Hand-over after the customer visit.

The customer overhauls large pumps and drilling machinery, and builds the skids and test rigs that its crews take into the field. It wants a self-driven rail transfer cart with a T-slot clamping table, so that a machine stays clamped from stripping through assembly to test. With similar firms we expect 20 carts a year. Its own fitters will look after them, with wearing parts they can buy anywhere.

What it must do:
- Carry 10.5 t, with the centre of mass up to 300 mm off the middle either way. With the table that is their 16 t frame class.
- Take machine bases up to 2.7 x 3.6 m, held with their M16 T-nuts for 18 mm slots.
- Table top no higher than 750 mm above the floor; cart no wider than 3.3 m and no longer than 4.6 m, for the bay doors.
- Run at any speed up to 20 m/min, over 15 m of travel.
- Stand within 250 mm of an emergency stop, fully laden at top speed.
- Be driven by someone walking beside it or standing across the hall. A person at any corner can stop it, and it stops by itself for anyone in its way.
- Be tuned and fault-traced without a crane.

Track: 24 kg/m rail at 2,140 mm centres, flush in concrete, with a flangeway 40 wide and 35 deep inside each rail. Floors are hosed down, and there is swarf and oil about. Each track has 380 V three-phase at one end, with 2.7 kW to spare. The bay crane lifts 8 t.

They will pay about €45,000 a cart with its floor fittings.

We have the usual heavy fabricator's shop: welding, folding, sawing, plate cutting, turning, milling, grinding and painting. No mill of ours takes a whole cart. Foundries, forges, heat treaters, moulders, gear cutters, electronics assemblers and stockists are all in reach.

The designer's answer:

**What the rails and wheels see**

I allow 12 t for the empty cart, so 22.5 t gross. With the load 300 mm off both ways, one wheel takes 10.5 x 0.61 x 0.64 + 3 = 7.1 t, or 69 kN. If the frame rocks on two diagonal wheels, one takes 12.5 t, or 123 kN. That is the strength case.

Rolling at 0.7% takes 1.5 kN. Reaching 0.33 m/s in 3 s adds 22.5 x 0.111 = 2.5 kN, so a laden start needs 4.0 kN.

**A clamping table we can't machine**

A welded table would need slots cut across 4 m, which no mill of ours does. Foundries sell planed cast-iron floor plates with 18 mm slots, and at this price a stock casting beats a special. Two of 3,000 x 1,998 x 160 lie end to end, each with 20 slots at 150 pitch. Each holds about 0.40 m³ of iron, or 2.9 t.

The whole cart is too heavy for the 8 t crane, so the platens bolt on from above with six M20 screws each and are lifted separately. Pads and shim packs, nominally 2 mm, level them.

**Getting under 750 mm**

Full-depth girders above the wheels would put the top at 375 + 425 + 15 + 10 + 160 = 985 mm. So each long beam is a box of two 20 mm webs astride its rail, notched over the wheels. The stack is then 50 clearance, 425 frame, 15 deck, 10 pads and shims, and 160 platen: 660 mm.

The notch leaves 158 mm of web. At its root, 123 kN x 142 mm on two webs gives 105 MPa before the corner's notch effect, against 225 yield at this thickness. At midspan, with the payload as a point load, 58 kN m on the webs' 1.2 million mm³ gives 48 MPa.

Seven pairs of back-to-back channels join the beams, and outriggers carry the deck's edges. At 20 carts a year this is all cut plate and sawn section in S235, with no forming dies.

**Power across a wet floor**

A battery adds charging and replacement. Feeding low voltage through the rails means insulating rails and wheels; at 48 V, 2.0 kW is 42 A through rails that are hosed down. A spring reel with 20 m of cable brings in 380 V, and the rails stay dead. The cable lies in a trough between them, behind a 30 mA residual-current breaker. Less two turns kept on the drum and about 1 m always out, some 17 m remain for travel.

**One motor for two wheels**

Two geared motors would need matching and cost more. One 2.2 kW brake motor drives an 80:1 helical reducer on the right driving axle. At the rail it gives 14.5 N m x 80 x 0.9 / 0.175 m = 6.0 kN, against the 4.0 needed plus 0.3 to spin up its own rotor. At 1,450 rpm the 350 mm wheels run at 19.9 m/min. A start peaks at 4.0 x 0.33 = 1.3 kW at the rail, or about 2.0 kW drawn once the rotor and the losses in reducer, motor and inverter are added.

The empty cart's weight alone puts 59 kN on the driven wheels, so a start asks a friction of only 0.07.

A rigid cross shaft would need both wheels in line across a welded frame. Instead a 76 x 8 tube floats between two gear couplings. Braking torque of 1,600 N m stresses it to 30 MPa. The reducer's torque arm holds 1,600 / 0.425 = 3.8 kN in a rubber bush.

**Stopping**

The 20 N m brake gives 9.1 kN at the rails. The rotor's inertia adds about 3 t to the 22.5, so the cart stops in 155 mm, plus 20 while the brake shuts. At each end a limit switch opens 600 mm before the buffers for the ramp down, and a final limit opens at 200. Two foam buffers take 1,660 J against the coasting cart's 1,400.

**Wheels set true on a welded frame**

Each wheel has its own 42CrMo4 axle in two corner housings, with 22216 spherical roller bearings that any dealer stocks. At 123 kN the axle sees 7.7 kN m, or 89 MPa at the wheel's keyway. The tread must be hardened to 350 HB, which the parts list doesn't call for yet; on the rail head's 31 mm flat it sees about 680 MPa at 69 kN and 910 when rocking.

Wheels (80 a year) and ductile-iron housings (160) are sand-cast, which asks for draft and machining stock. Wheels are milled and ground, and housing bores are ground.

The frame can't go on a mill, so the housing seats are faced first, clamped to a gauge and welded in place. Shims then set each wheel upright and square.

**Controls within reach, wires out of the way**

The switchgear box draws out 450 mm from the far end on telescopic slides. A docking connector parts behind it, so it is cut off from the supply when open and no cable drags. Speed dial, inverter keypad and service socket sit on its front, for work with the box shut and live.

A pendant and a radio transmitter cover near and far driving. Four emergency stops stand in hoods beside the platens, 600 mm above the floor, and a fifth sits on the box. A photoelectric sensor looks out of each end.

Cables run in conduits under the deck. The drive's own go over the floating shaft in a bent one.

**Building it upside down, servicing it upright**

The frame is welded deck down. Wheel sets drop into their seats, then the floating shaft between its couplings, then motor, reel, sensors and box. The cart is turned onto its rails before the platens go on. The stop buttons' hoods follow last, as a swinging platen would crush them; four screws free each one before a platen is lifted again.

In service the motor draws out level through a 680 x 295 hatch. Inboard bearings are greased through pipes that end at the skirts' windows.

**Check against the brief**

- Payload and 16 t class: not shown yet. At the worst wheel plain bending stays under half of yield, but the notch corner's peak stress, the fatigue of the welds there and the rail's contact limit must still be calculated. Platens and load come to 16.2 t, and that is what the frame is sized for. An overload test remains.
- Bases and clamps: met, 3.0 x 4.0 m with 18 mm slots.
- Height 660 mm and width 3.0 m, or 3.24 m over the stop buttons: met. Length: met, about 4.12 m over the pendant's lead, which leaves 0.48 m for the scanners.
- Speed: met, 19.9 m/min at rated motor speed, and the inverter makes up the rest. Travel: the cable's length allows about 17 m; whether the spring winds it all is to be tested.
- Emergency stop: about 175 mm calculated, to be tested. Empty, with the rotor taking its share of the torque, it asks a friction of about 0.12, so oily rails may let the wheels slide; how far it then runs needs a sum before release.
- Driving from beside the cart, and a stop at every corner: met. The corner buttons are 600 mm above the floor, the usual least height for a hand control; in the skirts they would be at 395, and one would have to bend down to them. Their hoods and heads take 118 of the 150 mm a side that the 3.3 m limit leaves. Driving from across the hall isn't shown: radio range is to be tested.
- Stopping for a person: missed at the corners. One sensor near the middle can't watch a 3 m front; its range is to be tested. At each end a safety laser scanner that sees the full width must replace it and act through safety relays, as one stuck plain relay would let the cart run on; its reach beyond the 350 mm that the ramp down takes has to be worked out, and it costs more.
- Tuning and fault-tracing without a crane: met for drive and controls, by the dial, keypad and service socket on the shut box. The reel's slip rings lie under a platen, and a way to test them from outside is still to be found.
- Track: met inside the rails, missed outside them. The flanges are 22 mm thick and 25 high, with 5 mm of play to the rail, which fits the flangeway. Outside the rail the tread overhangs the flush concrete by 27 mm at the same height, and must be relieved there.
- Hosed floors, swarf and oil: missed, as the box's fan draws air through a plain filter mat. A hose wets that through, so the box must be sealed, without filter openings, as must the docking connector's open joint behind it, and both then tested; whether its walls then shed the inverter's heat has to be worked out. The stop buttons' hoods leave a gap of 7 mm to the platens, so water and swarf off the table can get at the contacts inside, which must be enclosed.
- Supply: met by calculation. The top of a laden start draws about 2.1 kW with the controls; a ramp of 2 s instead of 3 would take about 2.7, right at the limit. The draw is still to be measured.
- Crane: met by estimate against its 8 t, platens 2.9 t and the rest about 6.3 t; to be weighed.
- Wearing parts: missed for the wheels, the cable's guide rollers and the relay board, which come from us. Bearings, seals, motor and the other switchgear are standard. Stock rollers and plug-in relays must replace ours. Our rollers' rods are welded in, so a guide that comes apart has to be worked out, as has the relays' wiring; would the buyer accept wheels from us, with a spare set on his shelf?
- Price: not costed; cart and floor fittings must be priced against the €45,000 before release. Stock platens, one motor and a cut-plate frame serve it.

Weak spots still open: the reel comes out only after the near platen is lifted; would the buyer take that? The inverter could push 2,090 N m into a 2,000 N m reducer, so its limit is set to the brake's 1,600, and only that setting guards the gears; a reducer rated above 2,090 must replace it. If one wheel took all the braking, the coupling keys would see about 300 MPa without help from the shrink fit, so that fit's share must be calculated, and a second key cut if it falls short.

The model below still lacks the scanners with their safety relays, sealed box and docking joint, enclosed stop contacts, stock rollers, plug-in relays, relieved and hardened treads, stronger reducer and a way to test the slip rings, and can't be released without them, nor before the buyer has answered on the wheels and the reel.

design.py (build123d, millimetres) builds the pieces and their assembly, and ends with product, the parts list, where each made piece names the folder of its shop programs. Its other words: bodies: what moves as one, the first standing still; joins: how the copies of a body hold; joints: a tree, each at 0 in the pose drawn; after: joints that move first; holds_by: the pair that keeps a setting, or hand, or load; lifts_off: kept on by its weight, or free to be pulled out; stops: copies that meet at the end of a range; couples: gears, screws, belts and cables; cables: drawn only; order: each copy with the way it comes from, and how far; show: about six seconds of the product at work; stands: false if it is held, hung or bolted down; mounted: what a wall, door or bench holds; carries: the load of its use; yearly: how many are made in a year; spec: the ratings, loads, sizes and flows of such a product; aside: pushed off its place meanwhile; drives: what moves each axis; tools: tool points with their payload; unit: two parts of one bought reducer or screw. Part 1 of 4:

FILE: design.py
"""Rail transfer cart of the 16 t frame class, fed at 380 V through a reeled cable, with two cast-iron T-slot platens."""

import math

from build123d import *


X, Y, Z = Vector(1, 0, 0), Vector(0, 1, 0), Vector(0, 0, 1)
SIDES = (-1, 1)
CORNERS = [(sx, sy) for sy in SIDES for sx in SIDES]  # near left, near right, far left, far right
LOW = (Align.CENTER, Align.CENTER, Align.MIN)
HIGH = (Align.CENTER, Align.CENTER, Align.MAX)
PITCH = {3: 0.5, 4: 0.7, 5: 0.8, 6: 1, 8: 1.25, 10: 1.5, 12: 1.75, 16: 2, 20: 2.5}  # ISO 261 coarse
CLEAR = {3: 3.2, 4: 4.5, 5: 5.5, 6: 6.6, 8: 9, 10: 11, 12: 13.5, 16: 17.5, 20: 24}
DRILL_POINT = 118
PANEL_HOLE = 22.5  # IEC 60947-5-1 control devices


def ring(pcd, count, start=0):
    return [(pcd / 2 * math.cos(a), pcd / 2 * math.sin(a)) for a in (math.radians(start + k * 360 / count) for k in range(count))]


# Track: 24 kg/m rail (GB 11264) on its bed; the concrete, poured flush with a flangeway 40 wide and 35 deep inside each rail, is left out
RAIL_X = 1070
RAIL_H, RAIL_HEAD, RAIL_FOOT, RAIL_WEB = 107, 51, 92, 11
RAIL_PAD_T = 13
RAIL_TOP = RAIL_PAD_T + RAIL_H
TRACK_L = 7500  # one length of a longer track
TRAVEL = 1300  # each way on this length
TROUGH_W, TROUGH_DEPTH, TROUGH_T, KERB_W = 80, 40, 5, 70
TROUGH_L = TRACK_L / 2
BUFFER_D, BUFFER_L, BUFFER_Z = 125, 125, 120  # each takes 830 J; a limit switch cuts the drive first, and unbraked the laden cart would coast in with 1400 J
STOP_W, STOP_L, STOP_CHEEK, STOP_BOLTS = 130, 240, 80, [(60, -58), (180, -58)]
FEED_BOX, FEED_WALL, FEED_FLOOR, FEED_LID, FEED_SINK = (220, 160, RAIL_TOP), 6, 10, 8, 5
FEED_SCREWS = [(sx * 101, sy * 71) for sx, sy in CORNERS]
TRAILING_D = 16
TROUGH_BED = RAIL_TOP - TROUGH_DEPTH + TRAILING_D / 2
LIMIT_XS = (-370, -210, -750)  # the lanes of the near and the far end's limit switch, and of the final limit
LIMIT_RUN, FINAL_RUN = 600, 200  # how far before the buffers a limit and the final limit open; the ramp down takes 350, a braked stop 180
TARGET_L, TARGET_T = 700, 5

# Platens: stock floor plates from a platen foundry, aged, planed and slotted there; T-slots DIN 650 size 18 H12, for M16 T-nuts
PLATEN_W, PLATEN_L, PLATEN_H = 3000, 1998, 160
SLOT_COUNT, SLOT_PITCH = 20, 150
SLOT_THROAT, SLOT_W, SLOT_H, SLOT_DEPTH = 18, 30, 12, 30
LIFT_D, LIFT_X, LIFT_Z = 65, 860, 62
PLATEN_TOP, PLATEN_RIM, PLATEN_RIB = 50, 32, 24
LIFT_POCKET = 80  # to the rib that closes each lifting hole
RIB_PITCH = 335
RIB_XS = [k * RIB_PITCH for k in range(-4, 5)]
RIB_YS = [-500, 0, 500]
BAY_R, BAY_FILLET, BAY_DRAFT = 30, 10, 2
PLATEN_BOLTS = [(s * 9 * SLOT_PITCH, y) for s in SIDES for y in RIB_YS]  # between the outer two slots
PLATEN_HOLE, PLATEN_SINK_D, PLATEN_SINK, PLATEN_BOSS_D = 26, 40, 27, 80
NAMEPLATE, NAMEPLATE_Z = (110, 65, 1), 55

# Frame
CART_W, CART_L = 3000, 4000
FRAME_Z = RAIL_TOP + 50
DECK_Z, DECK_T, DECK_LIP = RAIL_TOP + 475, 15, 5
PAD_L, PAD_W, PAD_T, PAD_HOLE_X = 420, 120, 8, 160
SHIM_T = 2  # packs of 0 to 4 level the platens and set each wheel upright and square; each is drawn as one sheet
PLATEN_Z = DECK_Z + DECK_T + PAD_T + SHIM_T
PLATEN_Y = (CART_L - PLATEN_L) / 2
DECK_BOLTS = [(x, s * PLATEN_Y + y) for s in SIDES for x, y in PLATEN_BOLTS]
END_T, SKIRT_T = 12, 6
SIDE_X, END_Y = CART_W / 2 - DECK_LIP, CART_L / 2 - DECK_LIP
INNER_Y, STOP_Y = END_Y - END_T, END_Y + TRAVEL + BUFFER_L
RELIEF_LOW_W, RELIEF_HIGH_W, RELIEF_H, RELIEF_R = 1710, 1510, 77, 50
WINDOW, WINDOW_R, WINDOW_Z = (60, 53), 5, RAIL_TOP + 286
NEAR_WINDOW_X, FAR_WINDOW_X = -308, -10
SENSOR_SCREW_PITCH, SENSOR_SCREW_Z = 36, WINDOW_Z - 40
SIGN_HOLES = [(-85 + sx * 95, RAIL_TOP + 329 + sz * 35) for sx, sz in CORNERS]  # M6 for a rating plate

# Running gear
AXLE_Y, WHEEL_D = 1400, 350
AXLE_Z = RAIL_TOP + WHEEL_D / 2
WHEEL_W, FLANGE_D, FLANGE_R, ROOT_R, FLANGE_PLAY = 105, 400, 6, 5, 5
FLANGE_T = (WHEEL_W - RAIL_HEAD) / 2 - FLANGE_PLAY
WHEEL_HUB_D, WHEEL_RIM_D, WHEEL_WEB, WHEEL_DRAFT, WHEEL_FILLET, TREAD_CHAMFER = 180, 280, 55, 10, 10, 2
CLAMP_HOLE = 6.6  # holes that hold wheel and housing on the mill's table
WHEEL_CLAMPS = 8
WHEEL_BORE, WHEEL_SEAT_D = 100, 100.07  # H7/s6
BEARING_BORE, BEARING_D, BEARING_W = 80, 140, 33  # ISO 15, 22216
RACE_D = 127  # the sphere of the outer raceway
GREASE_GROOVE, GREASE_HOLE, GREASE_HOLES = (6, 1.5), 3, 3  # W33, in the outer ring
JOURNAL_D = BEARING_BORE + 0.02  # m6
HOUSING_A = 125  # a: outward along the axle from the rail's middle
HOUSING_W, HOUSING_BODY_W, HUB_R, FLANK_ANGLE, HOUSING_FILLET, HOUSING_CORNER, HOUSING_DRAFT = 80, 70, 95, 10, 12, 45, 1.5
BOSS_R, HOUSING_STOCK, HOUSING_CLAMPS = 90, 3, [(78, 78), (-50, 100), (100, -50), (45, 102), (102, 45)]
FOOT_FACE, FOOT_T, FOOT_END, LAND_R, LAND_END = 115, 24, 128, 10, 93
FOOT_BOLTS = [(-110, s * 19) for s in SIDES]
FOOT_HOLE, FOOT_WASHER = 20, (17, 28, 2.5)  # each foot shifts 2 every way on its M16 bolts, as the other is shimmed; ISO 7092
FEET = [Plane((0, FOOT_FACE, 0), (1, 0, 0), (0, 1, 0)), Plane((FOOT_FACE, 0, 0), (0, 1, 0), (1, 0, 0))]
NIPPLE_ANGLE, NIPPLE_THREAD = 225, 12
ELBOW_AXIS, ELBOW_SEAT, ELBOW_REACH = 10, 10, 22  # its tube's axis above the port; where the tube stops and where its nut ends, from the stud's axis
PIPE_D, PIPE_T, PIPE_R, PIPE_OUT, PIPE_BACK = 6, 1, 20, 200, 70  # a grease pipe runs out past the wheel's flange, across, and back to the skirt's window
BLOCK_T, BLOCK_L, BLOCK_NOSE = 20, 80, 18
SEAT_L, SEAT_W, SEAT_T = 220, 100, 25
SHIM_L = 195
SEAT_KEY, SEAT_KEY_DEPTH, FOOT_KEYWAY = (80, 20, 12), 5, (100, 20.1, 7.5)  # DIN 6885; in the top foot only
SEAT_KEYWAY = (79.95, 19.95)  # a drive fit, so that the keys stay in when a wheel is lowered
COVER_T, COVER_SPIGOT_D, COVER_RECESS_D, COVER_BORE, COVER_LIP = 12, 139.94, 126, 98, 6
COVER_PCD, COVER_SCREWS = 160, 4
FLOAT = 3.2  # each way, in the inboard bearing; the outboard one locates the wheel
LOCATING_RING = (128, 139.4, 3)
COVER_SPIGOT_L = (HOUSING_W - BEARING_W) / 2 - FLOAT
SEAL_BORE, SEAL_D, SEAL_W = 95, 120, 12  # DIN 3760
COLLAR_D, COLLAR_L, SHOULDER_R, LEAD_IN = 116, 8, 1, 1  # the collar takes the flange's thrust
CENTRE_DEPTH = 5  # the 60 degree centre holes that a shaft is ground on
STAND_BACK = 0.5  # a seat ends this far inside its ring, so that retainer or spacer bears on the ring
RING_A = HOUSING_A + BEARING_W / 2
SPACER_BORE, SPACER_SEAT_D, SPACER_L = 75, 75.05, 80  # H7/r6
SPACER_END = RING_A + SPACER_L
REDUCER_BORE, HUB_SEAT_D, HUB_SEAT_L = 70, 69.97, 200
REDUCER_A = -SPACER_END - HUB_SEAT_L / 2
COUPLING_BORE, COUPLING_SEAT_D, COUPLING_L, COUPLING_SEAT_L = 60, 60.05, 80, 76  # H7/r6
COUPLING_D, COUPLING_T, COUPLING_SLEEVE, COUPLING_HUB_D, COUPLING_BOLTS = 180, 20, (126, 60), 95, ring(152, 6, 30)
FITTED_HOLE, GASKET_T = 12.2, 0.5  # the bolts centre the two halves, so that the shaft drops out between them
COUPLING_XS = (SPACER_END + COUPLING_L - RAIL_X, RAIL_X - SPACER_END - HUB_SEAT_L - COUPLING_L)  # where the flanges meet
STUB_COLLAR_D, STUB_COLLAR_L, STUB_SPIGOT_D, STUB_SPIGOT_L = 90, 25, 59.7, 80  # the collar keeps the weld's heat from the seat
STUB_SEATS = [(COUPLING_SEAT_D, STUB_COLLAR_L + COUPLING_SEAT_L)]
FLOATING_D, FLOATING_T, FLOATING_VENT, FLOATING_L = 76, 8, 4, COUPLING_XS[1] - COUPLING_XS[0] - 2 * (GASKET_T + COUPLING_L + STUB_COLLAR_L)
# An axle's seats from the collar outward, each smaller than the last: diameter, and how far from the wheel's middle it ends
BEARING_SEATS = [(SEAL_BORE, HOUSING_A - BEARING_W / 2), (JOURNAL_D, RING_A - STAND_BACK)]
OUTER_SEATS = [(WHEEL_SEAT_D, WHEEL_W / 2), *BEARING_SEATS]
COUPLED_SEATS = [*BEARING_SEATS, (SPACER_SEAT_D, SPACER_END - STAND_BACK), (COUPLING_SEAT_D, SPACER_END + COUPLING_SEAT_L)]
DRIVEN_SEATS = [*COUPLED_SEATS[:-1], (HUB_SEAT_D, SPACER_END + HUB_SEAT_L), (COUPLING_SEAT_D, SPACER_END + HUB_SEAT_L + COUPLING_SEAT_L)]
WHEEL_KEY, REDUCER_KEY, COUPLING_KEY = (90, 28, 16), (160, 20, 12), (63, 18, 11)  # DIN 6885
KEY_DEPTH, HUB_KEY_DEPTH = {WHEEL_KEY: 10, REDUCER_KEY: 7.5, COUPLING_KEY: 7}, {WHEEL_KEY: 6.4, REDUCER_KEY: 4.9, COUPLING_KEY: 4.4}
# Keyways: middle along the shaft, its diameter there, key
IDLER_KEYWAYS = [(0, WHEEL_BORE, WHEEL_KEY)]
COUPLED_KEYWAYS = [*IDLER_KEYWAYS, (-SPACER_END - COUPLING_SEAT_L / 2, COUPLING_BORE, COUPLING_KEY)]
DRIVEN_KEYWAYS = [*IDLER_KEYWAYS, (REDUCER_A, REDUCER_BORE, REDUCER_KEY), (-SPACER_END - HUB_SEAT_L - COUPLING_SEAT_L / 2, COUPLING_BORE, COUPLING_KEY)]
STUB_KEYWAY = (STUB_COLLAR_L + COUPLING_SEAT_L / 2, COUPLING_BORE, COUPLING_KEY)
RETAINER_T, RETAINER_PCD, RETAINER_SCREWS, RETAINER_THREAD = 10, 50, 3, 24

# Beams
WEB_T, BEAM_FLANGE_T, RIB_T, OUTRIGGER_T = 20, 20, 12, 15
BEAM_INSIDE = 2 * HOUSING_A - WEB_T
NOTCH_Y, NOTCH_Z, NOTCH_R = AXLE_Y - FOOT_FACE - SHIM_T - SEAT_T, AXLE_Z + FOOT_FACE + SHIM_T + SEAT_T, 25
NOSE_Y, NOSE_FOOT = 1720, 100
FRAME_PITCH = 380
FRAME_YS = [k * FRAME_PITCH for k in range(-3, 4)]
CROSS_H, CROSS_W, CROSS_T = 280, 85, 10
CROSS_L = 2 * (RAIL_X - HOUSING_A) - WEB_T
DECK_RIB_X, DECK_RIB_H = 320, 200
OUTRIGGER_X = RAIL_X + HOUSING_A + WEB_T / 2
OUTRIGGER_W, OUTRIGGER_ROOT, OUTRIGGER_TIP = SIDE_X - SKIRT_T - OUTRIGGER_X, 400, 300
SNIPE = 20  # corner cut that clears a fillet weld
SERVICE, SERVICE_Y, SERVICE_Z = (220, 90), 1450, RAIL_TOP + 135
NICHE_H, NICHE_DEPTH, NICHE_T, NICHE_WINDOW, ALARM_Y = 130, 35, 4, 110, 1745
CORNER_STOP_Y, CORNER_STOP_Z = 1870, RAIL_TOP + 600  # an emergency stop at each corner, within reach from beside the track
HOOD, HOOD_TOP, HOOD_EAR, HOOD_GAP, HOOD_ENTRY = (70, 265, 90), 35, (20, 95), 12, -170  # top and cable entry are measured from the button's middle
HOOD_SCREWS = [(s * 45, y) for y in (-210, -155) for s in SIDES]
HOIST_D, HOIST_Y, HOIST_Z, DOUBLER_H = 80, 2.5 * FRAME_PITCH, RAIL_TOP + 340, 240
HATCH, HATCH_X, HATCH_Z, HATCH_LAP, HATCH_T = (680, 295), 390, FRAME_Z + RELIEF_H, 25, 4  # open to the relief, so that the motor draws out level
HATCH_SCREWS = [(k * HATCH[0] / 2, HATCH[1] + HATCH_LAP / 2) for k in (-1, 0, 1)] + [(s * (HATCH[0] + HATCH_LAP) / 2, z) for s in SIDES for z in (25, 165)]
HATCH_THREADS = [(HATCH_X + x, HATCH_Z + z) for x, z in HATCH_SCREWS]
VENT, VENT_PITCH, VENT_COUNT = (120, 5), 15, 24
CONDUIT_D, CONDUIT_T = 42, 3.5
END_BUSH_BORE, END_BUSH_L, END_BUSH_LIP, END_BUSH_PRESS = 31, 12, 3, 0.4
CONDUIT_Z = DECK_Z - CROSS_H - CONDUIT_D / 2
CONDUIT_L, CONDUIT_SLEEVE_L = 2450, 290
SIGNAL_X, POWER_X = -620, -500
CROSS_CONDUIT_Y, DUCT_Z = 1940, DECK_Z - CONDUIT_D / 2  # under the deck, from the right stops to the left ones
DUCT_X, DUCT_Y, DUCT_LEGS, DUCT_R = 215, 1320, (545, 280), 170  # the corner of the conduit that takes the drive's cables over the floating shaft
CROSSING_Y, CROSSING_Z = 1800, RAIL_TOP + 395  # where signal cables cross a long beam
TRAY, TRAY_L, TRAY_Z = (180, 30, 4), 460, RAIL_TOP + 268  # between the dock's cables and the floating shaft
CLIP_BORE, CLIP_T, CLIP_W, CLIP_DROP, CLIP_FOOT = 20, 3, 16, 14, 22
CLIP_Z, NEAR_CLIP_Y, WEB_CLIP, DOCK_CLIP, SENSOR_CLIP = DECK_Z - CLIP_DROP, -1600, (-880, 1620), (-760, 1345), (100, 1850)
CLIPS = [((SIGNAL_X, NEAR_CLIP_Y), -X), ((POWER_X, NEAR_CLIP_Y), X), (WEB_CLIP, -X), (DOCK_CLIP, Y), (SENSOR_CLIP, -Y)]  # under the deck: ring, and the way to its screw
RESISTOR, RESISTOR_AT, RESISTOR_GLAND = (215, 60, 30), (480, 1850), (18, 17, 14)  # under the deck, in free air; its gland: aside, up, length

# Drive
GEARS = [(210, 42), (136, 34), (136, 34)]  # pitch diameters from the axle to the motor, 80 : 1
SHAFT_US = [sum(sum(g) / 2 for g in GEARS[:k]) for k in range(4)]  # u: from the axle toward the far end
GEAR_FACES = [(5, 60), (-30, 2), (-60, -34)]
CASE_R, CASE_W, CASE_ROOM, CASE_WALL, ADAPTER_L = 125, 180, 130, 12, 60
HOLLOW_D, GEAR_SHAFT_D, GEAR_SHAFT_L, QUILL_D = 100, 30, 160, 50
MOTOR_FLANGE_D, MOTOR_PCD, MOTOR_SPIGOT_D, MOTOR_FLANGE_T, MOTOR_SHAFT_D, MOTOR_SHAFT_L = 250, 215, 180, 15, 28, 60  # IEC 60072 FF215
MOTOR_U, MOTOR_FACE, CASE_THREAD = SHAFT_US[-1], -CASE_W / 2 - ADAPTER_L, 23
MOTOR_BOLTS = [(MOTOR_U + u, v) for u, v in ring(MOTOR_PCD, 4, 45)]
MOTOR_D, MOTOR_L, SHIELD_T, ARMATURE_D, ROTOR_D, TAIL_D = 180, 330, 25, 110, 35, 25
TERMINAL_BOX_END, MOTOR_GLAND_Y, MOTOR_GLAND_XS = 300, 118, (-22, 22)
BRAKE_D, DISC_D, DISC_T, PRESSURE_T, COIL_L, BRAKE_HUB_D, BRAKE_GAP = 150, 115, 8, 10, 50, 44, 0.2
BRAKE_PILLARS, PRESSURE_Z = ring(BRAKE_D - 18, 4, 45), DISC_T + 2 * BRAKE_GAP
FAN_Z, FAN_L, COWL_D, COWL_L, COWL_Z = 425, 28, 196, 160, MOTOR_L - 20
ARM_T, ARM_EYE, ARM_EYE_D = 15, (380, 190), 90
ARM_BOLTS = [(345 + su * 40, sv * 40) for su, sv in CORNERS]
BUSH_BORE, BUSH_D, BUSH_L, BUSH_PRESS = 20.1, 45, 46, 0.08
M20_WASHER = (21, 37, 3)  # ISO 7089
LUG_BASE = (170, 100, 15)
LUG_T, LUG_R, LUG_W, LUG_SLOT = 12, 35, 130, (30.4, 20.4)  # the slot points at the axle, and gives it 5 each way
LUG_GAP = BUSH_L + 2 * M20_WASHER[2]  # the two washers beside the bush go on whichever side has the room

# Cable guide
GUIDE_W, GUIDE_BAR, GUIDE_Z = 175, (30, 5, 160), RAIL_TOP + 28
ROD_D, ROD_L, ROD_ZS = 6, 140, (RAIL_TOP + 55, RAIL_TOP + 92)
ROD_Y = -INNER_Y - ROD_D / 2
ROLLER_D, ROLLER_W, ROLLER_WAIST, ROLLER_GROOVE, ROLLER_BORE = 36, 40, 15, 24, 6.5

# Reel
REEL_Y, REEL_Z, REEL_D, REEL_CORE_D, REEL_W, REEL_CHEEK = -1690, RAIL_TOP + 255, 380, 240, 110, 4
REEL_FACE_X, REEL_PCD, REEL_BRACKET_T, REEL_BRACKET_R, SLIP_RING_X = 130, 110, 15, 85, -180
BONDS, SPINDLE_HOLE = [(s * 15, 110) for s in SIDES], 30  # the frame's two earth screws; their wires come through the hollow spindle
WELL, WELL_X, HAND_HOLE, HAND_HOLE_X = (370, 410), -75, (180, 200), 250  # openings in the deck: the reel lifts out of one, its screws are reached through the other
WELL_COVER, WELL_COVER_X = (660, 470, 3), 40
WELL_SCREWS = [(kx * (WELL_COVER[0] / 2 - 15), ky * (WELL_COVER[1] / 2 - 15)) for kx in (-1, 0, 1) for ky in (-1, 0, 1) if kx or ky]
WELL_THREADS = [(WELL_COVER_X + x, REEL_Y + y) for x, y in WELL_SCREWS]
LUG_PALM, LUG_REACH, LUG_BARREL_D = (14, 0.8), 24, 4.5
EARTH_WASHERS = {8: (8.4, 15, 0.8), 5: (5.3, 10, 0.6)}  # DIN 6798 A

# Sensors
SHELF, SHELF_W = (75, 50, 8), 60
SHELF_Z = WINDOW_Z - WINDOW[1] / 2 + 2.5
SENSOR_W, SENSOR_BASE, SENSOR_H, SENSOR_BACK, SENSOR_HOLES = 50, 14, 50, 36, 30
SHELF_THREADS = [(0, SHELF_Z - SENSOR_SCREW_Z, s * SENSOR_SCREW_PITCH / 2) for s in SIDES]
SHELF_HOLES = [(SENSOR_BACK, 0, s * SENSOR_HOLES / 2) for s in SIDES]
LIMIT_W, LIMIT_H, LIMIT_GLAND, LIMIT_Z, LIMIT_HOLES = 40, 118, 14, RAIL_TOP + 25, (60, 105)
LIMIT_Y = FRAME_YS[-1] + CROSS_W + LIMIT_W / 4
LIMIT_BAR, LIMIT_BAR_FROM = (50, 10), 45  # the switch's head stands clear below its bracket
LIMIT_BAR_TO = DECK_Z - CROSS_H - LIMIT_Z

# Electrical box
BOX_W, BOX_L, BOX_H, BOX_T, BOX_BEND, BOX_RETURN = 600, 440, 230, 2, 2, 25
BOX_X, BOX_Z = -440, RAIL_TOP + 190
FRONT, FRONT_T, BACK_T = (740, 265), 3, 4
TUB_L = BOX_L - BACK_T
BOX_RIM = (BOX_W - 2 * BOX_RETURN, 18)
LID, LID_GAP, LID_GASKET_T = (BOX_W - 8, TUB_L - 2, 3), 2, 3  # the lid seats on standoffs, which squeeze its gasket by a third
SIDE_LID_SCREWS = [(s * (BOX_W / 2 - 16), -TUB_L / 2 + k * 190) for s in SIDES for k in (-1, 0, 1)]
RIM_YS, RIM_SCREWS = (BOX_RIM[1] / 2 - TUB_L, -BOX_RIM[1] / 2), (-95, 95)
LID_SCREWS = SIDE_LID_SCREWS + [(x, y) for y in RIM_YS for x in RIM_SCREWS]
STANDOFF_D = {3: 4.2, 4: 7.1, 5: 7.1}
SLIDE_L, SLIDE_H, SLIDE_T, SLIDE_Z, SLIDE_PLAY = 450, 60, 26, 36, 0.1
SLIDE_STAGE = SLIDE_L / 2  # each of its two stages; drawn right out, the box's rear lid screws stand 18 clear of the deck
SLIDE_SCREWS, SLIDE_PEG, SLIDE_PEG_Y = (-160, 0, 160), (10, 8), 20 - SLIDE_L / 2
RUNNER, RUNNER_HOLE, HANGER_T, DOCK_GAP = (60, 6), 8, 12, 40  # the holes let each slide shift 1 every way, to meet the dock
SLIDE_SHIM, M6_WASHER = (400, 50, 2), (6.4, 12, 1.6)  # packs of 1 to 3 leave each slide 0.2 to 0.8 of room; each is drawn as one sheet
RUNNER_X, RUNNER_L = BOX_W / 2 + SLIDE_T + SLIDE_SHIM[2], BOX_L + DOCK_GAP - END_T
SLIDE_Y = -END_T - RUNNER_L / 2
LOCK_AT, LOCK_NOTCH, LOCK_STEM, LOCK_SQUARE, LOCK_CAM = (335, 170), 353, 18, 8, (45, 19, 4)
DOCK_AT, DOCK_FLANGE, DOCK_BODY, DOCK_NOSE, DOCK_DEPTH, DOCK_HOOD = (-60, 150), (280, 90, 6), (230, 66), (210, 46), 28, 74
DOCK_SCREWS = [(sx * 128, sz * 33) for sx, sz in CORNERS]
DOCK_WAYS = dict(zip(("spare", "near sensor", "skirt alarm", "near stops", "supply", "brake", "motor", "pendant", "far stops", "final limit", "near limit", "far limit", "far sensor", "resistor"),
                     [(k * 30, s * 14) for s in SIDES for k in range(-3, 4)]))
COOLER_AT, COOLER_W, COOLER_T, COOLER_HOLE = (-BOX_L / 2, 146), 120, 25, 114  # in each side wall: the fan draws through the left filter, and the air leaves by the right one
FILTER_W, FILTER_BASE, FILTER_GRILLE, MAT = 140, 10, 4, (120, 120, 8)
COOLER_SCREWS = [(sx * 52.5, sz * 52.5) for sx, sz in CORNERS]
CHASSIS, CHASSIS_Z = (530, 390, 5), 10
CHASSIS_TOP = CHASSIS_Z + CHASSIS[2]
CHASSIS_SCREWS = [(sx * 250, -BOX_L / 2 + sy * 180) for sx, sy in CORNERS]
EARTH_AT = (-150, -350)
UNIT_FOOT, UNIT_EAR = 4, 14
UNITS = {  # middle, size, and terminals from the middle
    "Terminal strip": ((-225, -320), (70, 45, 45), [(x, y) for y in (-12, 12) for x in (-24, -8, 8, 24)]),
    "Breaker": ((85, -345), (54, 90, 75), [(0, -34), (0, 34)]),
    "Contactor": ((85, -205), (54, 80, 85), [(0, -28), (10, 28), (-14, 28)]),
    "Inverter": ((200, -270), (130, 200, 130), [(-40, 80), (-40, -80), (0, -50), (40, -50), (-50, 20), (50, 40), (0, -80), (50, 80), (-50, -10)]),
    "Safety relay": ((35, -95), (23, 90, 100), [(0, -32), (0, 32)]),
    "Radio receiver": ((190, -95), (110, 60, 45), [(-40, 0), (40, 0)]),
    "Control supply": ((-100, -92), (130, 44, 40), [(50, 0), (-50, -10), (-50, 10), (-30, -10)]),
}
SWITCHGEAR = {**UNITS, "Residual-current breaker": ((50, 0), (72, 90, 66), [(0, -34), (0, 34)])}  # the last stands in the feed box
STUD_H, HEADER_H = 8, 10
BOARD, BOARD_AT, BOARD_Z = (270, 130, 1.6), (-125, -205), CHASSIS_Z + 12
BOARD_HOLES = [(sx * 129, sy * 59) for sx, sy in CORNERS] + [(sx * 43, sy * 39) for sx, sy in CORNERS]
BOARD_POSTS = [(BOARD_AT[0] + x, BOARD_AT[1] + y) for x, y in BOARD_HOLES]
PLUGS = {**{name: (x, 55) for name, x in (("supply", -112), ("selector", -82), ("pendant", -34), ("radio", 24), ("safety", 82))},
         **{name: (x, -55) for name, x in (("stop chain", -109), ("resistor", -89), ("reset", -74), ("near sensor", -54), ("near limit", -34), ("far limit", -19), ("far sensor", 1),
                                           ("controller", 34), ("alarm", 62), ("brake", 82), ("contactor", 108))}, "service": (104, 32)}
CONTROLS = {"Voltmeter": (215, 150), "Stop button": (120, 150), "Reset button": (50, 150), "Selector": (-20, 150), "Emergency stop": (-100, 150), "Alarm": (-210, 160),
            "Antenna": (165, 200), "Service socket": (15, 200), "Keypad": (215, 70), "Speed dial": (135, 70), "Override key": (-135, 70), "Main switch": (-210, 70)}
KEYPAD = (90, 70, 22)
HANDLE_PITCH, HANDLE_Z, STEM_L = 160, 70, 40
HANDLE_SCREWS = [(s * HANDLE_PITCH / 2, HANDLE_Z) for s in SIDES]
HOLSTER_W, HOLSTER_H, HOLSTER_DEPTH, HOLSTER_T, HOLSTER_BEND = 90, 100, 60, 4, 4
HOLSTER_X, HOLSTER_Z = -1360, RAIL_TOP + 130
LOCKER, LOCKER_X, LOCKER_T, LOCKER_EAR = (110, 95, 205), -1220, 3, 22  # the transmitter's case
LOCKER_SCREWS = [(s * (LOCKER[0] + LOCKER_EAR) / 2, LOCKER[2] - 60) for s in SIDES]
LOCKER_THREADS = [(LOCKER_X + x, HOLSTER_Z + z) for x, z in LOCKER_SCREWS]
KNUCKLE_D, KNUCKLE_L, HINGE_PIN, HINGE_Y, HINGE_RISE = 9, 60, 4, 8, 5
PENDANT_GLAND, GLAND_THREAD, GLAND_L, PENDANT_LEAD_D = (-1445, RAIL_TOP + 300), 16, 28, 8  # gland and holster are both outside the left rail
HANDSET, PENDANT_H, TRANSMITTER_H = (68, 46), 220, 160
RESISTOR_EARS = [(s * (RESISTOR[0] + UNIT_EAR) / 2, 0) for s in SIDES]
DECK_SCREWS = [(x + way.X * CLIP_FOOT, y + way.Y * CLIP_FOOT) for (x, y), way in CLIPS] + [(RESISTOR_AT[0] + x, RESISTOR_AT[1]) for x, _ in RESISTOR_EARS]
BLOCK_X = SIDE_X - SKIRT_T - 2 * BLOCK_T  # its inner face
PIPE_SPAN = BLOCK_X - ELBOW_AXIS - RAIL_X + HOUSING_A


def on(origin, z_dir, x_dir=None):
    return Plane(origin=origin, x_dir=x_dir, z_dir=z_dir).location


def half_section(points, rounds=()):
    """Half of a round piece as (radius, height) corners; rounds: (corner, radius)."""
    with BuildSketch(Plane.XZ) as section:
        Polygon(*points, align=None)
        for corner, radius in rounds:
            fillet(section.vertices().sort_by_distance((*corner, 0))[0], radius)
    return section.sketch


def ring_section(bore, outer, low, high, inside=0.5, outside=0.5):
    r, R = bore / 2, outer / 2
    return half_section([(r + inside, low), (R - outside, low), (R, low + outside), (R, high - outside), (R - outside, high), (r + inside, high), (r, high - inside), (r, low + inside)])


def tap_drill(d, pitch=None):
    return round(d - (pitch or PITCH[d]) + 0.01, 1)


def drill_depth(d, thread):
    return thread + 3 * PITCH[d]


def drill_point(d):
    return d / 2 / math.tan(math.radians(DRILL_POINT / 2))


class TappedHole(BasePartObject):
    """A blind thread down from the face, over its drilled hole."""

    def __init__(self, d, thread):
        core, depth = tap_drill(d), drill_depth(d, thread)
        outline = [(0, 2), (d / 2, 2), (d / 2, -thread), (core / 2, -thread), (core / 2, -depth), (0, -depth - drill_point(core))]
        super().__init__(Solid.revolve(Face(Wire.make_polygon([(r, 0, z) for r, z in outline])), 360, Axis.Z), mode=Mode.SUBTRACT)


# ---------------------------------------------------------------- platens

def bays(ribs, size):
    faces = [-size / 2 + PLATEN_RIM, *(r + s * PLATEN_RIB / 2 for r in ribs for s in SIDES), size / 2 - PLATEN_RIM]
    return list(zip(faces[::2], faces[1::2]))


def platen_bays():
    with BuildPart() as pockets:
        with BuildSketch(Plane.XY.offset(-1)) as plan:
            for x0, x1 in bays(RIB_XS, PLATEN_W):
                for y0, y1 in bays(RIB_YS, PLATEN_L):
                    with Locations(((x0 + x1) / 2, (y0 + y1) / 2)):
                        Rectangle(x1 - x0, y1 - y0)
            with Locations(*[(sx * 2.5 * RIB_PITCH, sy * (PLATEN_L / 2 - PLATEN_RIM - LIFT_POCKET - PLATEN_RIB / 2)) for sx, sy in CORNERS]):
                Rectangle(RIB_PITCH, PLATEN_RIB, mode=Mode.SUBTRACT)
            fillet(plan.vertices(), BAY_R)
        extrude(amount=PLATEN_H - PLATEN_TOP + 1, taper=BAY_DRAFT)
        fillet(pockets.edges().group_by(Axis.Z)[-1], BAY_FILLET)
    return pockets.part


def platen_slots():
    with BuildPart() as slots:
        with BuildSketch(Plane.XZ):
            with Locations((0, PLATEN_H - SLOT_DEPTH)), GridLocations(SLOT_PITCH, 0, SLOT_COUNT, 1):
                Rectangle(SLOT_W, SLOT_H, align=(Align.CENTER, Align.MIN))
                Rectangle(SLOT_THROAT, SLOT_DEPTH + 5, align=(Align.CENTER, Align.MIN))
        extrude(amount=PLATEN_L / 2 + 5, both=True)
    return slots.part


def make_platen():
    with BuildPart() as platen:
        Box(PLATEN_W, PLATEN_L, PLATEN_H, align=LOW)
        add(platen_bays(), mode=Mode.SUBTRACT)
        with Locations(*PLATEN_BOLTS):
            Cylinder(PLATEN_BOSS_D / 2, PLATEN_H - SLOT_DEPTH, align=LOW)
        add(platen_slots(), mode=Mode.SUBTRACT)
        with Locations(*[on((sx * LIFT_X, sy * PLATEN_L / 2, LIFT_Z), (0, sy, 0)) for sx, sy in CORNERS]):
            Hole(LIFT_D / 2, 2 * PLATEN_RIM)
        with Locations(*[(x, y, PLATEN_H) for x, y in PLATEN_BOLTS]):
            CounterBoreHole(PLATEN_HOLE / 2, PLATEN_SINK_D / 2, PLATEN_SINK)
    return platen.part


def make_nameplate():
    with BuildPart() as plate:
        with BuildSketch():
            RectangleRounded(*NAMEPLATE[:2], 2)
        extrude(amount=NAMEPLATE[2])
    return plate.part


# ---------------------------------------------------------------- frame

def make_deck():
    # Openings over the reel, and threads for their cover, the cable clips and the braking resistor
    with BuildPart() as deck:
        with BuildSketch():
            RectangleRounded(CART_W, CART_L, DECK_LIP)
            for x, opening in ((WELL_X, WELL), (HAND_HOLE_X, HAND_HOLE)):
                with Locations((x, REEL_Y)):
                    RectangleRounded(*opening, 25, mode=Mode.SUBTRACT)
            for d, spots in ((20, DECK_BOLTS), (8, WELL_THREADS), (5, DECK_SCREWS)):
                with Locations(*spots):
                    Circle(d / 2, mode=Mode.SUBTRACT)
        extrude(amount=DECK_T)
    return deck.part


def make_reel_cover():
    """It lies under the near platen, within the height of the pads."""
    with BuildPart() as cover:
        with BuildSketch():
            RectangleRounded(*WELL_COVER[:2], 15)
        extrude(amount=WELL_COVER[2])
        with Locations(*WELL_SCREWS):
            Hole(CLEAR[8] / 2)
    return cover.part


def pad_plate(length, thickness, hole=0):
    with BuildPart() as pad:
        with BuildSketch():
            RectangleRounded(length, PAD_W, 10)
        extrude(amount=thickness)
        if hole:
            with Locations((PAD_HOLE_X, 0)):
                Hole(hole / 2)
    return pad.part


def make_bolting_pad():
    """Tapped M20 together with the deck."""
    return pad_plate(PAD_L, PAD_T, 20)


def make_bolting_shim():
    return pad_plate(PAD_L, SHIM_T, CLEAR[20])


def make_middle_pad():
    return pad_plate(PAD_W, PAD_T)


def make_middle_shim():
    return pad_plate(PAD_W, SHIM_T)


def end_plate_sketch(window_x):
    low, high, top = RELIEF_LOW_W / 2, RELIEF_HIGH_W / 2, FRAME_Z + RELIEF_H
    with BuildSketch() as plate:
        Polygon((-SIDE_X, FRAME_Z), (-low, FRAME_Z), (-high, top), (high, top), (low, FRAME_Z), (SIDE_X, FRAME_Z), (SIDE_X, DECK_Z), (-SIDE_X, DECK_Z), align=None)
        fillet(plate.vertices().filter_by_position(Axis.X, -low - 1, low + 1), RELIEF_R)
        with Locations((window_x, WINDOW_Z)):
            RectangleRounded(*WINDOW, WINDOW_R, mode=Mode.SUBTRACT)
        with Locations(*sensor_screws(window_x)):
            Circle(CLEAR[5] / 2, mode=Mode.SUBTRACT)
    return plate.sketch


def sensor_screws(window_x):
    return [(window_x + s * SENSOR_SCREW_PITCH / 2, SENSOR_SCREW_Z) for s in SIDES]


def make_near_end_plate():
    with BuildPart() as plate:
        extrude(end_plate_sketch(NEAR_WINDOW_X), amount=END_T)
        with Locations(*SIGN_HOLES):
            Hole(6 / 2)
    return plate.part


def make_far_end_plate():
    # Openings for the electrical box and for reaching the drive
    with BuildPart() as plate:
        extrude(end_plate_sketch(FAR_WINDOW_X), amount=END_T)
        with BuildSketch():
            with Locations((BOX_X, BOX_Z - 2)):
                RectangleRounded(2 * RUNNER_X + 4, BOX_H + 12, 2, align=(Align.CENTER, Align.MIN))
            with Locations((BOX_X, BOX_Z + BOX_H + 10)):  # the lock's cam passes here when it stands upright
                RectangleRounded(LOCK_NOTCH, BOX_H + 30 - LOCK_AT[1], 2, align=(Align.MIN, Align.MAX))
            with Locations((HATCH_X, HATCH_Z)):
                RectangleRounded(HATCH[0], 2 * HATCH[1], 25)
        extrude(amount=END_T, mode=Mode.SUBTRACT)
        with Locations(*HATCH_THREADS, *LOCKER_THREADS):
            Hole(8 / 2)
        with Locations(PENDANT_GLAND):
            Hole(GLAND_THREAD / 2)
    return plate.part


def make_hatch():
    with BuildPart() as hatch:
        with BuildSketch():
            RectangleRounded(HATCH[0] + 2 * HATCH_LAP, HATCH[1] + HATCH_LAP, 10, align=(Align.CENTER, Align.MIN))
            with Locations(*HATCH_SCREWS):
                Circle(CLEAR[8] / 2, mode=Mode.SUBTRACT)
            with Locations((0, HATCH[1] / 2)), GridLocations(VENT_PITCH, 0, VENT_COUNT, 1):
                SlotOverall(*VENT, rotation=90, mode=Mode.SUBTRACT)
        extrude(amount=HATCH_T)
    return hatch.part


def skirt(*niches):
    # Lifting holes, windows that give on wheels and grease nipples, a cable hole and threads behind each stop hood, and windows of the niches
    with BuildPart() as plate:
        with BuildSketch():
            with Locations((0, FRAME_Z)):
                Rectangle(2 * INNER_Y, DECK_Z - FRAME_Z, align=(Align.CENTER, Align.MIN))
            with Locations(*[(s * HOIST_Y, HOIST_Z) for s in SIDES]):
                Circle(HOIST_D / 2, mode=Mode.SUBTRACT)
            with Locations(*[(s * SERVICE_Y, SERVICE_Z) for s in SIDES]):
                RectangleRounded(*SERVICE, 20, mode=Mode.SUBTRACT)
            with Locations(*[(s * CORNER_STOP_Y, CORNER_STOP_Z + HOOD_ENTRY) for s in SIDES]):
                Circle(CONDUIT_D / 2 - CONDUIT_T, mode=Mode.SUBTRACT)
            with Locations(*[(s * CORNER_STOP_Y + x, CORNER_STOP_Z + z) for s in SIDES for x, z in HOOD_SCREWS]):
                Circle(6 / 2, mode=Mode.SUBTRACT)
            for y in niches:
                with Locations((y, CROSSING_Z)):
                    RectangleRounded(NICHE_WINDOW, NICHE_WINDOW, 20, mode=Mode.SUBTRACT)
        extrude(amount=SKIRT_T)
    return plate.part


def make_right_skirt():
    return skirt()


def make_left_skirt():
    return skirt(-ALARM_Y)


def make_alarm_niche():
    """It keeps the near alarm within the deck's width, its head level with the skirt."""
    with BuildPart() as niche:
        add(channel(NICHE_H, NICHE_DEPTH, NICHE_T, NICHE_H))
        Hole(PANEL_HOLE / 2)
    return niche.part


def make_stop_hood():
    """It holds a corner's emergency stop up beside the platen; open at the back only, with a drain, it comes off before the platen is lifted."""
    (w, length, depth), (ear_w, ear_l), t = HOOD, HOOD_EAR, NICHE_T
    foot, back = HOOD_TOP - length, (Align.CENTER, Align.MIN, Align.MIN)
    with BuildPart() as hood:
        with Locations((0, foot)):
            Box(w, length, depth, align=back)
            Box(w + 2 * ear_w, ear_l, t, align=back)
        with Locations((0, foot + t)):
            Box(w - 2 * t, length - 2 * t, depth - t, align=back, mode=Mode.SUBTRACT)
        with Locations((0, foot + ear_l)):  # clear of the deck's edge and the platen
            Box(w + 2, length, HOOD_GAP, align=back, mode=Mode.SUBTRACT)
        Hole(PANEL_HOLE / 2)
        with Locations(*HOOD_SCREWS):
            Hole(CLEAR[6] / 2)
        with Locations(on((0, foot, depth / 2), -Y)):
            Hole(9 / 2, t)
    return hood.part


def make_beam_web():
    """Notched over the wheels for the corner housings; its noses back the end plates where the buffers strike."""
    half = [(NOTCH_Y, FRAME_Z), (NOTCH_Y, NOTCH_Z), (NOSE_Y, NOTCH_Z), (INNER_Y - NOSE_FOOT, FRAME_Z), (INNER_Y, FRAME_Z), (INNER_Y, DECK_Z)]
    with BuildPart() as web:
        with BuildSketch() as side:
            Polygon(*half, *[(-y, z) for y, z in half[::-1]], align=None)
            fillet([side.vertices().sort_by_distance((s * y, NOTCH_Z, 0))[0] for s in SIDES for y in (NOTCH_Y, NOSE_Y)], NOTCH_R)
            with Locations(*[(s * CROSSING_Y, CROSSING_Z) for s in SIDES]):
                Circle(CONDUIT_D / 2 + 0.15, mode=Mode.SUBTRACT)
            with Locations(*[(s * CROSS_CONDUIT_Y, DECK_Z) for s in SIDES]):
                SlotCenterToCenter(CONDUIT_D, CONDUIT_D + 1, rotation=90, mode=Mode.SUBTRACT)
        extrude(amount=WEB_T)
    return web.part


def make_beam_flange():
    with BuildPart() as flange:
        Box(BEAM_INSIDE, 2 * FRAME_YS[-1] + RIB_T, BEAM_FLANGE_T, align=LOW)
    return flange.part


def make_diaphragm():
    with BuildPart() as plate:
        with BuildSketch() as outline:
            with Locations((0, FRAME_Z + BEAM_FLANGE_T)):
                Rectangle(BEAM_INSIDE, DECK_Z - FRAME_Z - BEAM_FLANGE_T, align=(Align.CENTER, Align.MIN))
            chamfer(outline.vertices(), SNIPE)
        extrude(amount=RIB_T)
    return plate.part


def channel(back, flange, wall, length):
    with BuildPart() as beam:
        with BuildSketch(Plane.YZ):
            Rectangle(back, flange, align=(Align.CENTER, Align.MIN))
            with Locations((0, wall)):
                Rectangle(back - 2 * wall, flange, align=(Align.CENTER, Align.MIN), mode=Mode.SUBTRACT)
        extrude(amount=length / 2, both=True)
    return beam.part


def make_cross_beam():
    """Two back to back make an I-beam."""
    return channel(CROSS_H, CROSS_W, CROSS_T, CROSS_L)


def make_deck_rib():
    web, tip = FRAME_PITCH / 2 - CROSS_T, FRAME_PITCH / 2 - CROSS_W - 1
    with BuildPart() as rib:
        with BuildSketch():
            Polygon((-web, -DECK_RIB_H), (web, -DECK_RIB_H), (web, -CROSS_T), (tip, -CROSS_T), (tip, 0), (-tip, 0), (-tip, -CROSS_T), (-web, -CROSS_T), align=None)
        extrude(amount=RIB_T)
    return rib.part


def make_outrigger():
    with BuildPart() as plate:
        with BuildSketch() as side:
            Polygon((0, -OUTRIGGER_ROOT), (2 * SNIPE, -OUTRIGGER_ROOT), (OUTRIGGER_W, -OUTRIGGER_TIP), (OUTRIGGER_W, 0), (0, 0), align=None)
            chamfer(side.vertices().group_by(Axis.Y)[-1], SNIPE)
        extrude(amount=OUTRIGGER_T)
    return plate.part


def make_lifting_doubler():
    with BuildPart() as plate:
        with BuildSketch() as side:
            Rectangle(FRAME_PITCH - OUTRIGGER_T, DOUBLER_H, align=(Align.CENTER, Align.MAX))
            chamfer(side.vertices().group_by(Axis.Y)[-1], SNIPE)
            with Locations((0, HOIST_Z - DECK_Z)):
                Circle(HOIST_D / 2, mode=Mode.SUBTRACT)
        extrude(amount=OUTRIGGER_T)
    return plate.part


def make_side_seat():
    # As the frame is larger than the mill's table, the seats are faced first, then clamped four at a time to a gauge of the wheel's two housings,
    # set true on the finished frame and welded so
    with BuildPart() as seat:
        with Locations((-FOOT_END, 0)):
            Box(SEAT_L, SEAT_W, SEAT_T, align=(Align.MIN, Align.CENTER, Align.MIN))
        with Locations(*FOOT_BOLTS):
            Hole(16 / 2)
    return seat.part


def make_housing_seat():
    """The seat above a housing; its key alone places the housing along the axle."""
    with BuildPart() as seat:
        add(make_side_seat())
        with BuildSketch():
            SlotOverall(*SEAT_KEYWAY)
        extrude(amount=SEAT_KEY_DEPTH, mode=Mode.SUBTRACT)
    return seat.part


def make_housing_shim():
    """Once its two bolts are out, the top one draws off its key toward the cart's end, and the upright one comes out sideways."""
    with BuildPart() as shim:
        with BuildSketch():
            with Locations((-FOOT_END, 0)):
                RectangleRounded(SHIM_L, HOUSING_BODY_W, 4, align=(Align.MIN, Align.CENTER))
            with Locations((-FOOT_KEYWAY[0] / 2 + SHIM_L / 2, 0)):
                SlotOverall(SHIM_L, SEAT_KEY[1] + 2, mode=Mode.SUBTRACT)
            with Locations(*FOOT_BOLTS):
                Circle(CLEAR[16] / 2, mode=Mode.SUBTRACT)
        extrude(amount=SHIM_T)
    return shim.part


def tube(d, wall, length):
    with BuildPart() as pipe:
        with BuildSketch():
            Circle(d / 2)
            Circle(d / 2 - wall, mode=Mode.SUBTRACT)
        extrude(amount=length / 2, both=True)
    return pipe.part


def make_conduit():
    return tube(CONDUIT_D, CONDUIT_T, CONDUIT_L)


def make_conduit_sleeve():
    return tube(CONDUIT_D, CONDUIT_T, CONDUIT_SLEEVE_L)


def bent_tube(d, wall, radius, *corners):
    """A tube bent in one plane; it starts along Y."""
    with BuildPart() as pipe:
        with BuildLine() as path:
            FilletPolyline(*corners, radius=radius)
        with BuildSketch(Plane(corners[0], z_dir=Y)):
            Circle(d / 2)
            Circle(d / 2 - wall, mode=Mode.SUBTRACT)
        sweep(path=path.line)
    return pipe.part


def make_drive_conduit():
    return bent_tube(CONDUIT_D, CONDUIT_T, DUCT_R, (0, DUCT_LEGS[1]), (0, 0), (-DUCT_LEGS[0], 0))


def make_cable_tray():
    return channel(*TRAY, TRAY_L)


def make_cable_clip():
    with BuildPart() as clip:
        with BuildSketch(Plane.XZ):
            Rectangle(CLIP_FOOT + CLIP_W / 2, CLIP_T, align=(Align.MIN, Align.MIN))
            with Locations((0, CLIP_DROP)):
                Circle(CLIP_BORE / 2 + CLIP_T)
                Circle(CLIP_BORE / 2, mode=Mode.SUBTRACT)
        extrude(amount=CLIP_W / 2, both=True)
        with Locations((CLIP_FOOT, 0)):
            Hole(CLEAR[5] / 2)
    return clip.part


def make_conduit_bush():
    bore, spigot, rim = END_BUSH_BORE / 2, CONDUIT_D / 2 - CONDUIT_T + END_BUSH_PRESS, CONDUIT_D / 2 - 0.5
    with BuildPart() as bush:
        revolve(half_section([(bore, -END_BUSH_L), (spigot - 1, -END_BUSH_L), (spigot, 2 - END_BUSH_L), (spigot, 0), (rim, 0), (rim, END_BUSH_LIP), (bore, END_BUSH_LIP)], [((bore, END_BUSH_LIP), 2.5)]), Axis.Z)
    return bush.part


def hanging_plate(top_w, drop, end_r):
    """A plate that hangs from the deck and ends round about the origin."""
    lean = math.atan2(top_w / 2, drop) - math.asin(end_r / math.hypot(top_w / 2, drop))
    touch = (end_r * math.cos(lean), -end_r * math.sin(lean))
    with BuildSketch() as plate:
        with BuildLine():
            Polyline(touch, (top_w / 2, drop), (-top_w / 2, drop), (-touch[0], touch[1]))
            ThreePointArc((-touch[0], touch[1]), (0, -end_r), touch)
        make_face()
    return plate.sketch


def make_torque_lug():
    with BuildPart() as lug:
        extrude(hanging_plate(LUG_W, DECK_Z - LUG_BASE[2] - AXLE_Z - ARM_EYE[1], LUG_R), amount=LUG_T, dir=(0, 0, 1))
        with BuildSketch():
            SlotOverall(*LUG_SLOT, rotation=math.degrees(math.atan2(ARM_EYE[1], ARM_EYE[0])))
        extrude(amount=LUG_T, mode=Mode.SUBTRACT)
    return lug.part


def make_lug_base():
    with BuildPart() as base:
        with BuildSketch():
            RectangleRounded(*LUG_BASE[:2], 8)
        extrude(amount=LUG_BASE[2])
    return base.part


def make_reel_bracket():
    with BuildPart() as bracket:
        extrude(hanging_plate(REEL_D, DECK_Z - REEL_Z, REEL_BRACKET_R), amount=REEL_BRACKET_T, dir=(0, 0, 1))
        with Locations(*ring(REEL_PCD, 4, 45)):
            Hole(CLEAR[12] / 2)
        Hole(SPINDLE_HOLE / 2)
        with Locations(*BONDS):
            Hole(8 / 2)
    return bracket.part


def angle_section(w, h, wall):
    with BuildSketch() as section:
        Rectangle(w, wall, align=(Align.MIN, Align.MIN))
        Rectangle(wall, h, align=(Align.MIN, Align.MIN))
    return section.sketch


def make_box_runner():
    """An angle that carries a slide on the back of its upright leg; the pair is welded in on a gauge of the box's width."""
    with BuildPart() as runner:
        extrude(angle_section(RUNNER[0], *RUNNER), amount=RUNNER_L / 2, both=True)
        with Locations(*[on((0, RUNNER[0] / 2, z), -X) for z in SLIDE_SCREWS]):
            Hole(RUNNER_HOLE / 2, RUNNER[1])
    return runner.part

def make_slide_shim():
    with BuildPart() as shim:
        with BuildSketch():
            RectangleRounded(*SLIDE_SHIM[:2], 4)
        extrude(amount=SLIDE_SHIM[2])
        with Locations(*[(x, 0) for x in SLIDE_SCREWS]):
            Hole(RUNNER_HOLE / 2)
    return shim.part


def make_runner_hanger():
    """It hangs from the deck behind the box, and carries the runners' ends, the dock's socket and the cable tray."""
    with BuildPart() as hanger:
        with BuildSketch():
            with Locations((0, -HANGER_T)):
                Rectangle(2 * (RUNNER_X + RUNNER[0] + HANGER_T), DECK_Z - BOX_Z + HANGER_T, align=(Align.CENTER, Align.MIN))
        extrude(amount=HANGER_T)
        extrude(dock_opening(), amount=HANGER_T, mode=Mode.SUBTRACT)
        with Locations(DOCK_AT), Locations(*DOCK_SCREWS):
            Hole(5 / 2)
    return hanger.part


def dock_opening():
    with BuildSketch() as opening:
        with Locations(DOCK_AT):
            RectangleRounded(DOCK_BODY[0] + 2, DOCK_BODY[1] + 2, 5)
    return opening.sketch


def make_limit_bracket():
    with BuildPart() as bracket:
        with Locations((0, 0, LIMIT_BAR_FROM)):
            Box(*LIMIT_BAR, LIMIT_BAR_TO - LIMIT_BAR_FROM, align=(Align.CENTER, Align.MAX, Align.MIN))
        with Locations(*[on(Z * z, Y) for z in LIMIT_HOLES]):
            Hole(5 / 2)
    return bracket.part


def make_sensor_shelf():
    with BuildPart() as shelf:
        extrude(angle_section(*SHELF), amount=SHELF_W / 2, both=True)
        with Locations(*[on(p, (-1, 0, 0)) for p in SHELF_THREADS]):
            Hole(5 / 2, SHELF[2])
        with Locations(*[on(p, (0, -1, 0)) for p in SHELF_HOLES]):
            Hole(CLEAR[4] / 2, SHELF[2])
    return shelf.part


def make_holster():
    """A tray of a face, two wings and a floor, welded to the end plate by its edges."""
    t, r = HOLSTER_T, HOLSTER_BEND
    with BuildPart() as holster:
        with BuildSketch(Plane.XZ.offset(-r - 2 * t)) as wings:
            Rectangle(HOLSTER_W, HOLSTER_DEPTH, align=(Align.CENTER, Align.MIN))
            with Locations((0, t)):
                Rectangle(HOLSTER_W - 2 * t, HOLSTER_DEPTH, align=(Align.CENTER, Align.MIN), mode=Mode.SUBTRACT)
            fillet(wings.vertices().group_by(Axis.Y)[1], r)
            fillet(wings.vertices().group_by(Axis.Y)[0], r + t)
        extrude(amount=r + 2 * t - HOLSTER_H)
        with BuildSketch(Plane.YZ) as floor:
            add(angle_section(r + 3 * t, HOLSTER_DEPTH, t))
            fillet(floor.vertices().sort_by_distance((t, t, 0))[0], r)
            fillet(floor.vertices().sort_by_distance((0, 0, 0))[0], r + t)
        extrude(amount=HOLSTER_W / 2 - r - 2 * t, both=True)
    return holster.part


# ---------------------------------------------------------------- cable guide

def make_guide_bar():
    with BuildPart() as bar:
        Box(*GUIDE_BAR, align=LOW)
    return bar.part


def make_guide_rod():
    with BuildPart() as rod:
        Cylinder(ROD_D / 2, ROD_L)
    return rod.part


def make_guide_roller():
    half, mouth = ROLLER_W / 2, ROLLER_GROOVE / 2
    with BuildPart() as roller:
        revolve(ring_section(ROLLER_BORE, ROLLER_D, -half, half, outside=1.5), Axis.Z)
        with BuildSketch(Plane.XZ):
            with Locations((ROLLER_WAIST / 2 + mouth, 0)):
                Circle(mouth)
        revolve(axis=Axis.Z, mode=Mode.SUBTRACT)
    return roller.part


# ---------------------------------------------------------------- running gear

def wheel_recess(face):
    """The cast groove between hub and rim on the face at that height."""
    floor = math.copysign(WHEEL_WEB / 2, face)
    top = math.copysign(WHEEL_W / 2 + 10, face)
    lean = math.tan(math.radians(WHEEL_DRAFT))
    hub, rim = (lambda z: WHEEL_HUB_D / 2 + abs(face) * lean - abs(z) * lean), (lambda z: WHEEL_RIM_D / 2 - abs(face) * lean + abs(z) * lean)
    return half_section([(hub(top), top), (hub(floor), floor), (rim(floor), floor), (rim(top), top)], [((hub(floor), floor), WHEEL_FILLET), ((rim(floor), floor), WHEEL_FILLET)])


def make_wheel():
    # Tread and flange are milled and ground, as the wheel is over the lathe's swing
    bore, tread, tip, half, c = WHEEL_BORE / 2, WHEEL_D / 2, FLANGE_D / 2, WHEEL_W / 2, TREAD_CHAMFER
    guide = FLANGE_T - half
    with BuildPart() as wheel:
        revolve(half_section([(bore + c, -half), (tip - c, -half), (tip, c - half), (tip, guide), (tread, guide), (tread, half - c), (tread - c, half), (bore + c, half), (bore, half - c), (bore, c - half)],
                             [((tip, guide), FLANGE_R), ((tread, guide), ROOT_R)]), Axis.Z)
        for s in SIDES:
            revolve(wheel_recess(s * half), Axis.Z, mode=Mode.SUBTRACT)
        with PolarLocations((WHEEL_HUB_D + WHEEL_RIM_D) / 4, WHEEL_CLAMPS):
            Hole(CLAMP_HOLE / 2)
        Box(bore + HUB_KEY_DEPTH[WHEEL_KEY], WHEEL_KEY[1], WHEEL_W, align=(Align.MIN, Align.CENTER, Align.CENTER), mode=Mode.SUBTRACT)
    return wheel.part


def keyway(z, d, key):
    """The floor of a closed keyway on the +X side of a shaft."""
    with BuildSketch(Plane(X * (d / 2 - KEY_DEPTH[key]) + Z * z, Z, X)) as floor:
        SlotOverall(*key[:2])
    return floor.sketch


def make_spacer():
    """Shrunk on behind a driven wheel's inboard bearing; a seal runs on it."""
    with BuildPart() as spacer:
        revolve(ring_section(SPACER_BORE, SEAL_BORE, 0, SPACER_L, LEAD_IN, LEAD_IN), Axis.Z)
    return spacer.part


def stepped_end(d, z, seats, way):
    """The corners and fillets of a shaft from diameter d, which ends at z, down its seats to the axis."""
    corners, rounds = [], []
    for seat, end in [*seats, (0, None)]:
        corners += [(d / 2, z - way * LEAD_IN), (d / 2 - LEAD_IN, z), (seat / 2, z)]
        if seat:
            rounds.append(((seat / 2, z), SHOULDER_R))
            d, z = seat, way * end
    return corners, rounds


def axle_end(inner_seats, keyways, tapped):
    """One wheel's own axle, in one piece and in two bearings; nothing is pressed over another's seat."""
    (below, low_rounds), (above, high_rounds) = stepped_end(COLLAR_D, -WHEEL_W / 2 - COLLAR_L, inner_seats, -1), stepped_end(COLLAR_D, -WHEEL_W / 2, OUTER_SEATS, 1)
    with BuildPart() as axle:
        revolve(half_section(below[::-1] + above, low_rounds + high_rounds), Axis.Z)
        with Locations(on(Z * below[-1][1], Z), on(Z * above[-1][1], -Z)):
            Cone(CENTRE_DEPTH * math.tan(math.radians(30)), 0, CENTRE_DEPTH, align=LOW, mode=Mode.SUBTRACT)
        for z, seat, key in keyways:
            extrude(keyway(z, seat, key), amount=key[2], mode=Mode.SUBTRACT)
        with Locations(*[on(Z * s * (RING_A - STAND_BACK), Z * s, X) for s in tapped]), Locations(*ring(RETAINER_PCD, RETAINER_SCREWS)):
            TappedHole(10, RETAINER_THREAD)
    return axle.part


def make_axle_end():
    return axle_end(BEARING_SEATS, IDLER_KEYWAYS, SIDES)


def make_coupled_axle_end():
    return axle_end(COUPLED_SEATS, COUPLED_KEYWAYS, [1])


def make_driven_axle_end():
    return axle_end(DRIVEN_SEATS, DRIVEN_KEYWAYS, [1])


def make_floating_shaft():
    """It hangs between two gear couplings, so that the driven wheels needn't be in line; a vent lets the air out while it is welded."""
    with BuildPart() as shaft:
        add(tube(FLOATING_D, FLOATING_T, FLOATING_L))
        with Locations(on(X * FLOATING_D / 2, X)):
            Hole(FLOATING_VENT / 2, 2 * FLOATING_T)
    return shaft.part


def make_shaft_stub():
    """It plugs an end of the floating shaft; both are welded in while V-blocks hold their seats in line."""
    seat, rounds = stepped_end(STUB_COLLAR_D, STUB_COLLAR_L, STUB_SEATS, 1)
    spigot, collar, tail = STUB_SPIGOT_D / 2, STUB_COLLAR_D / 2, -STUB_SPIGOT_L
    with BuildPart() as stub:
        revolve(half_section([(0, tail), (spigot - LEAD_IN, tail), (spigot, tail + LEAD_IN), (spigot, 0), (collar, 0), *seat], rounds), Axis.Z)
        with Locations(on(Z * tail, Z), on(Z * seat[-1][1], -Z)):
            Cone(CENTRE_DEPTH * math.tan(math.radians(30)), 0, CENTRE_DEPTH, align=LOW, mode=Mode.SUBTRACT)
        extrude(keyway(*STUB_KEYWAY), amount=COUPLING_KEY[2], mode=Mode.SUBTRACT)
    return stub.part
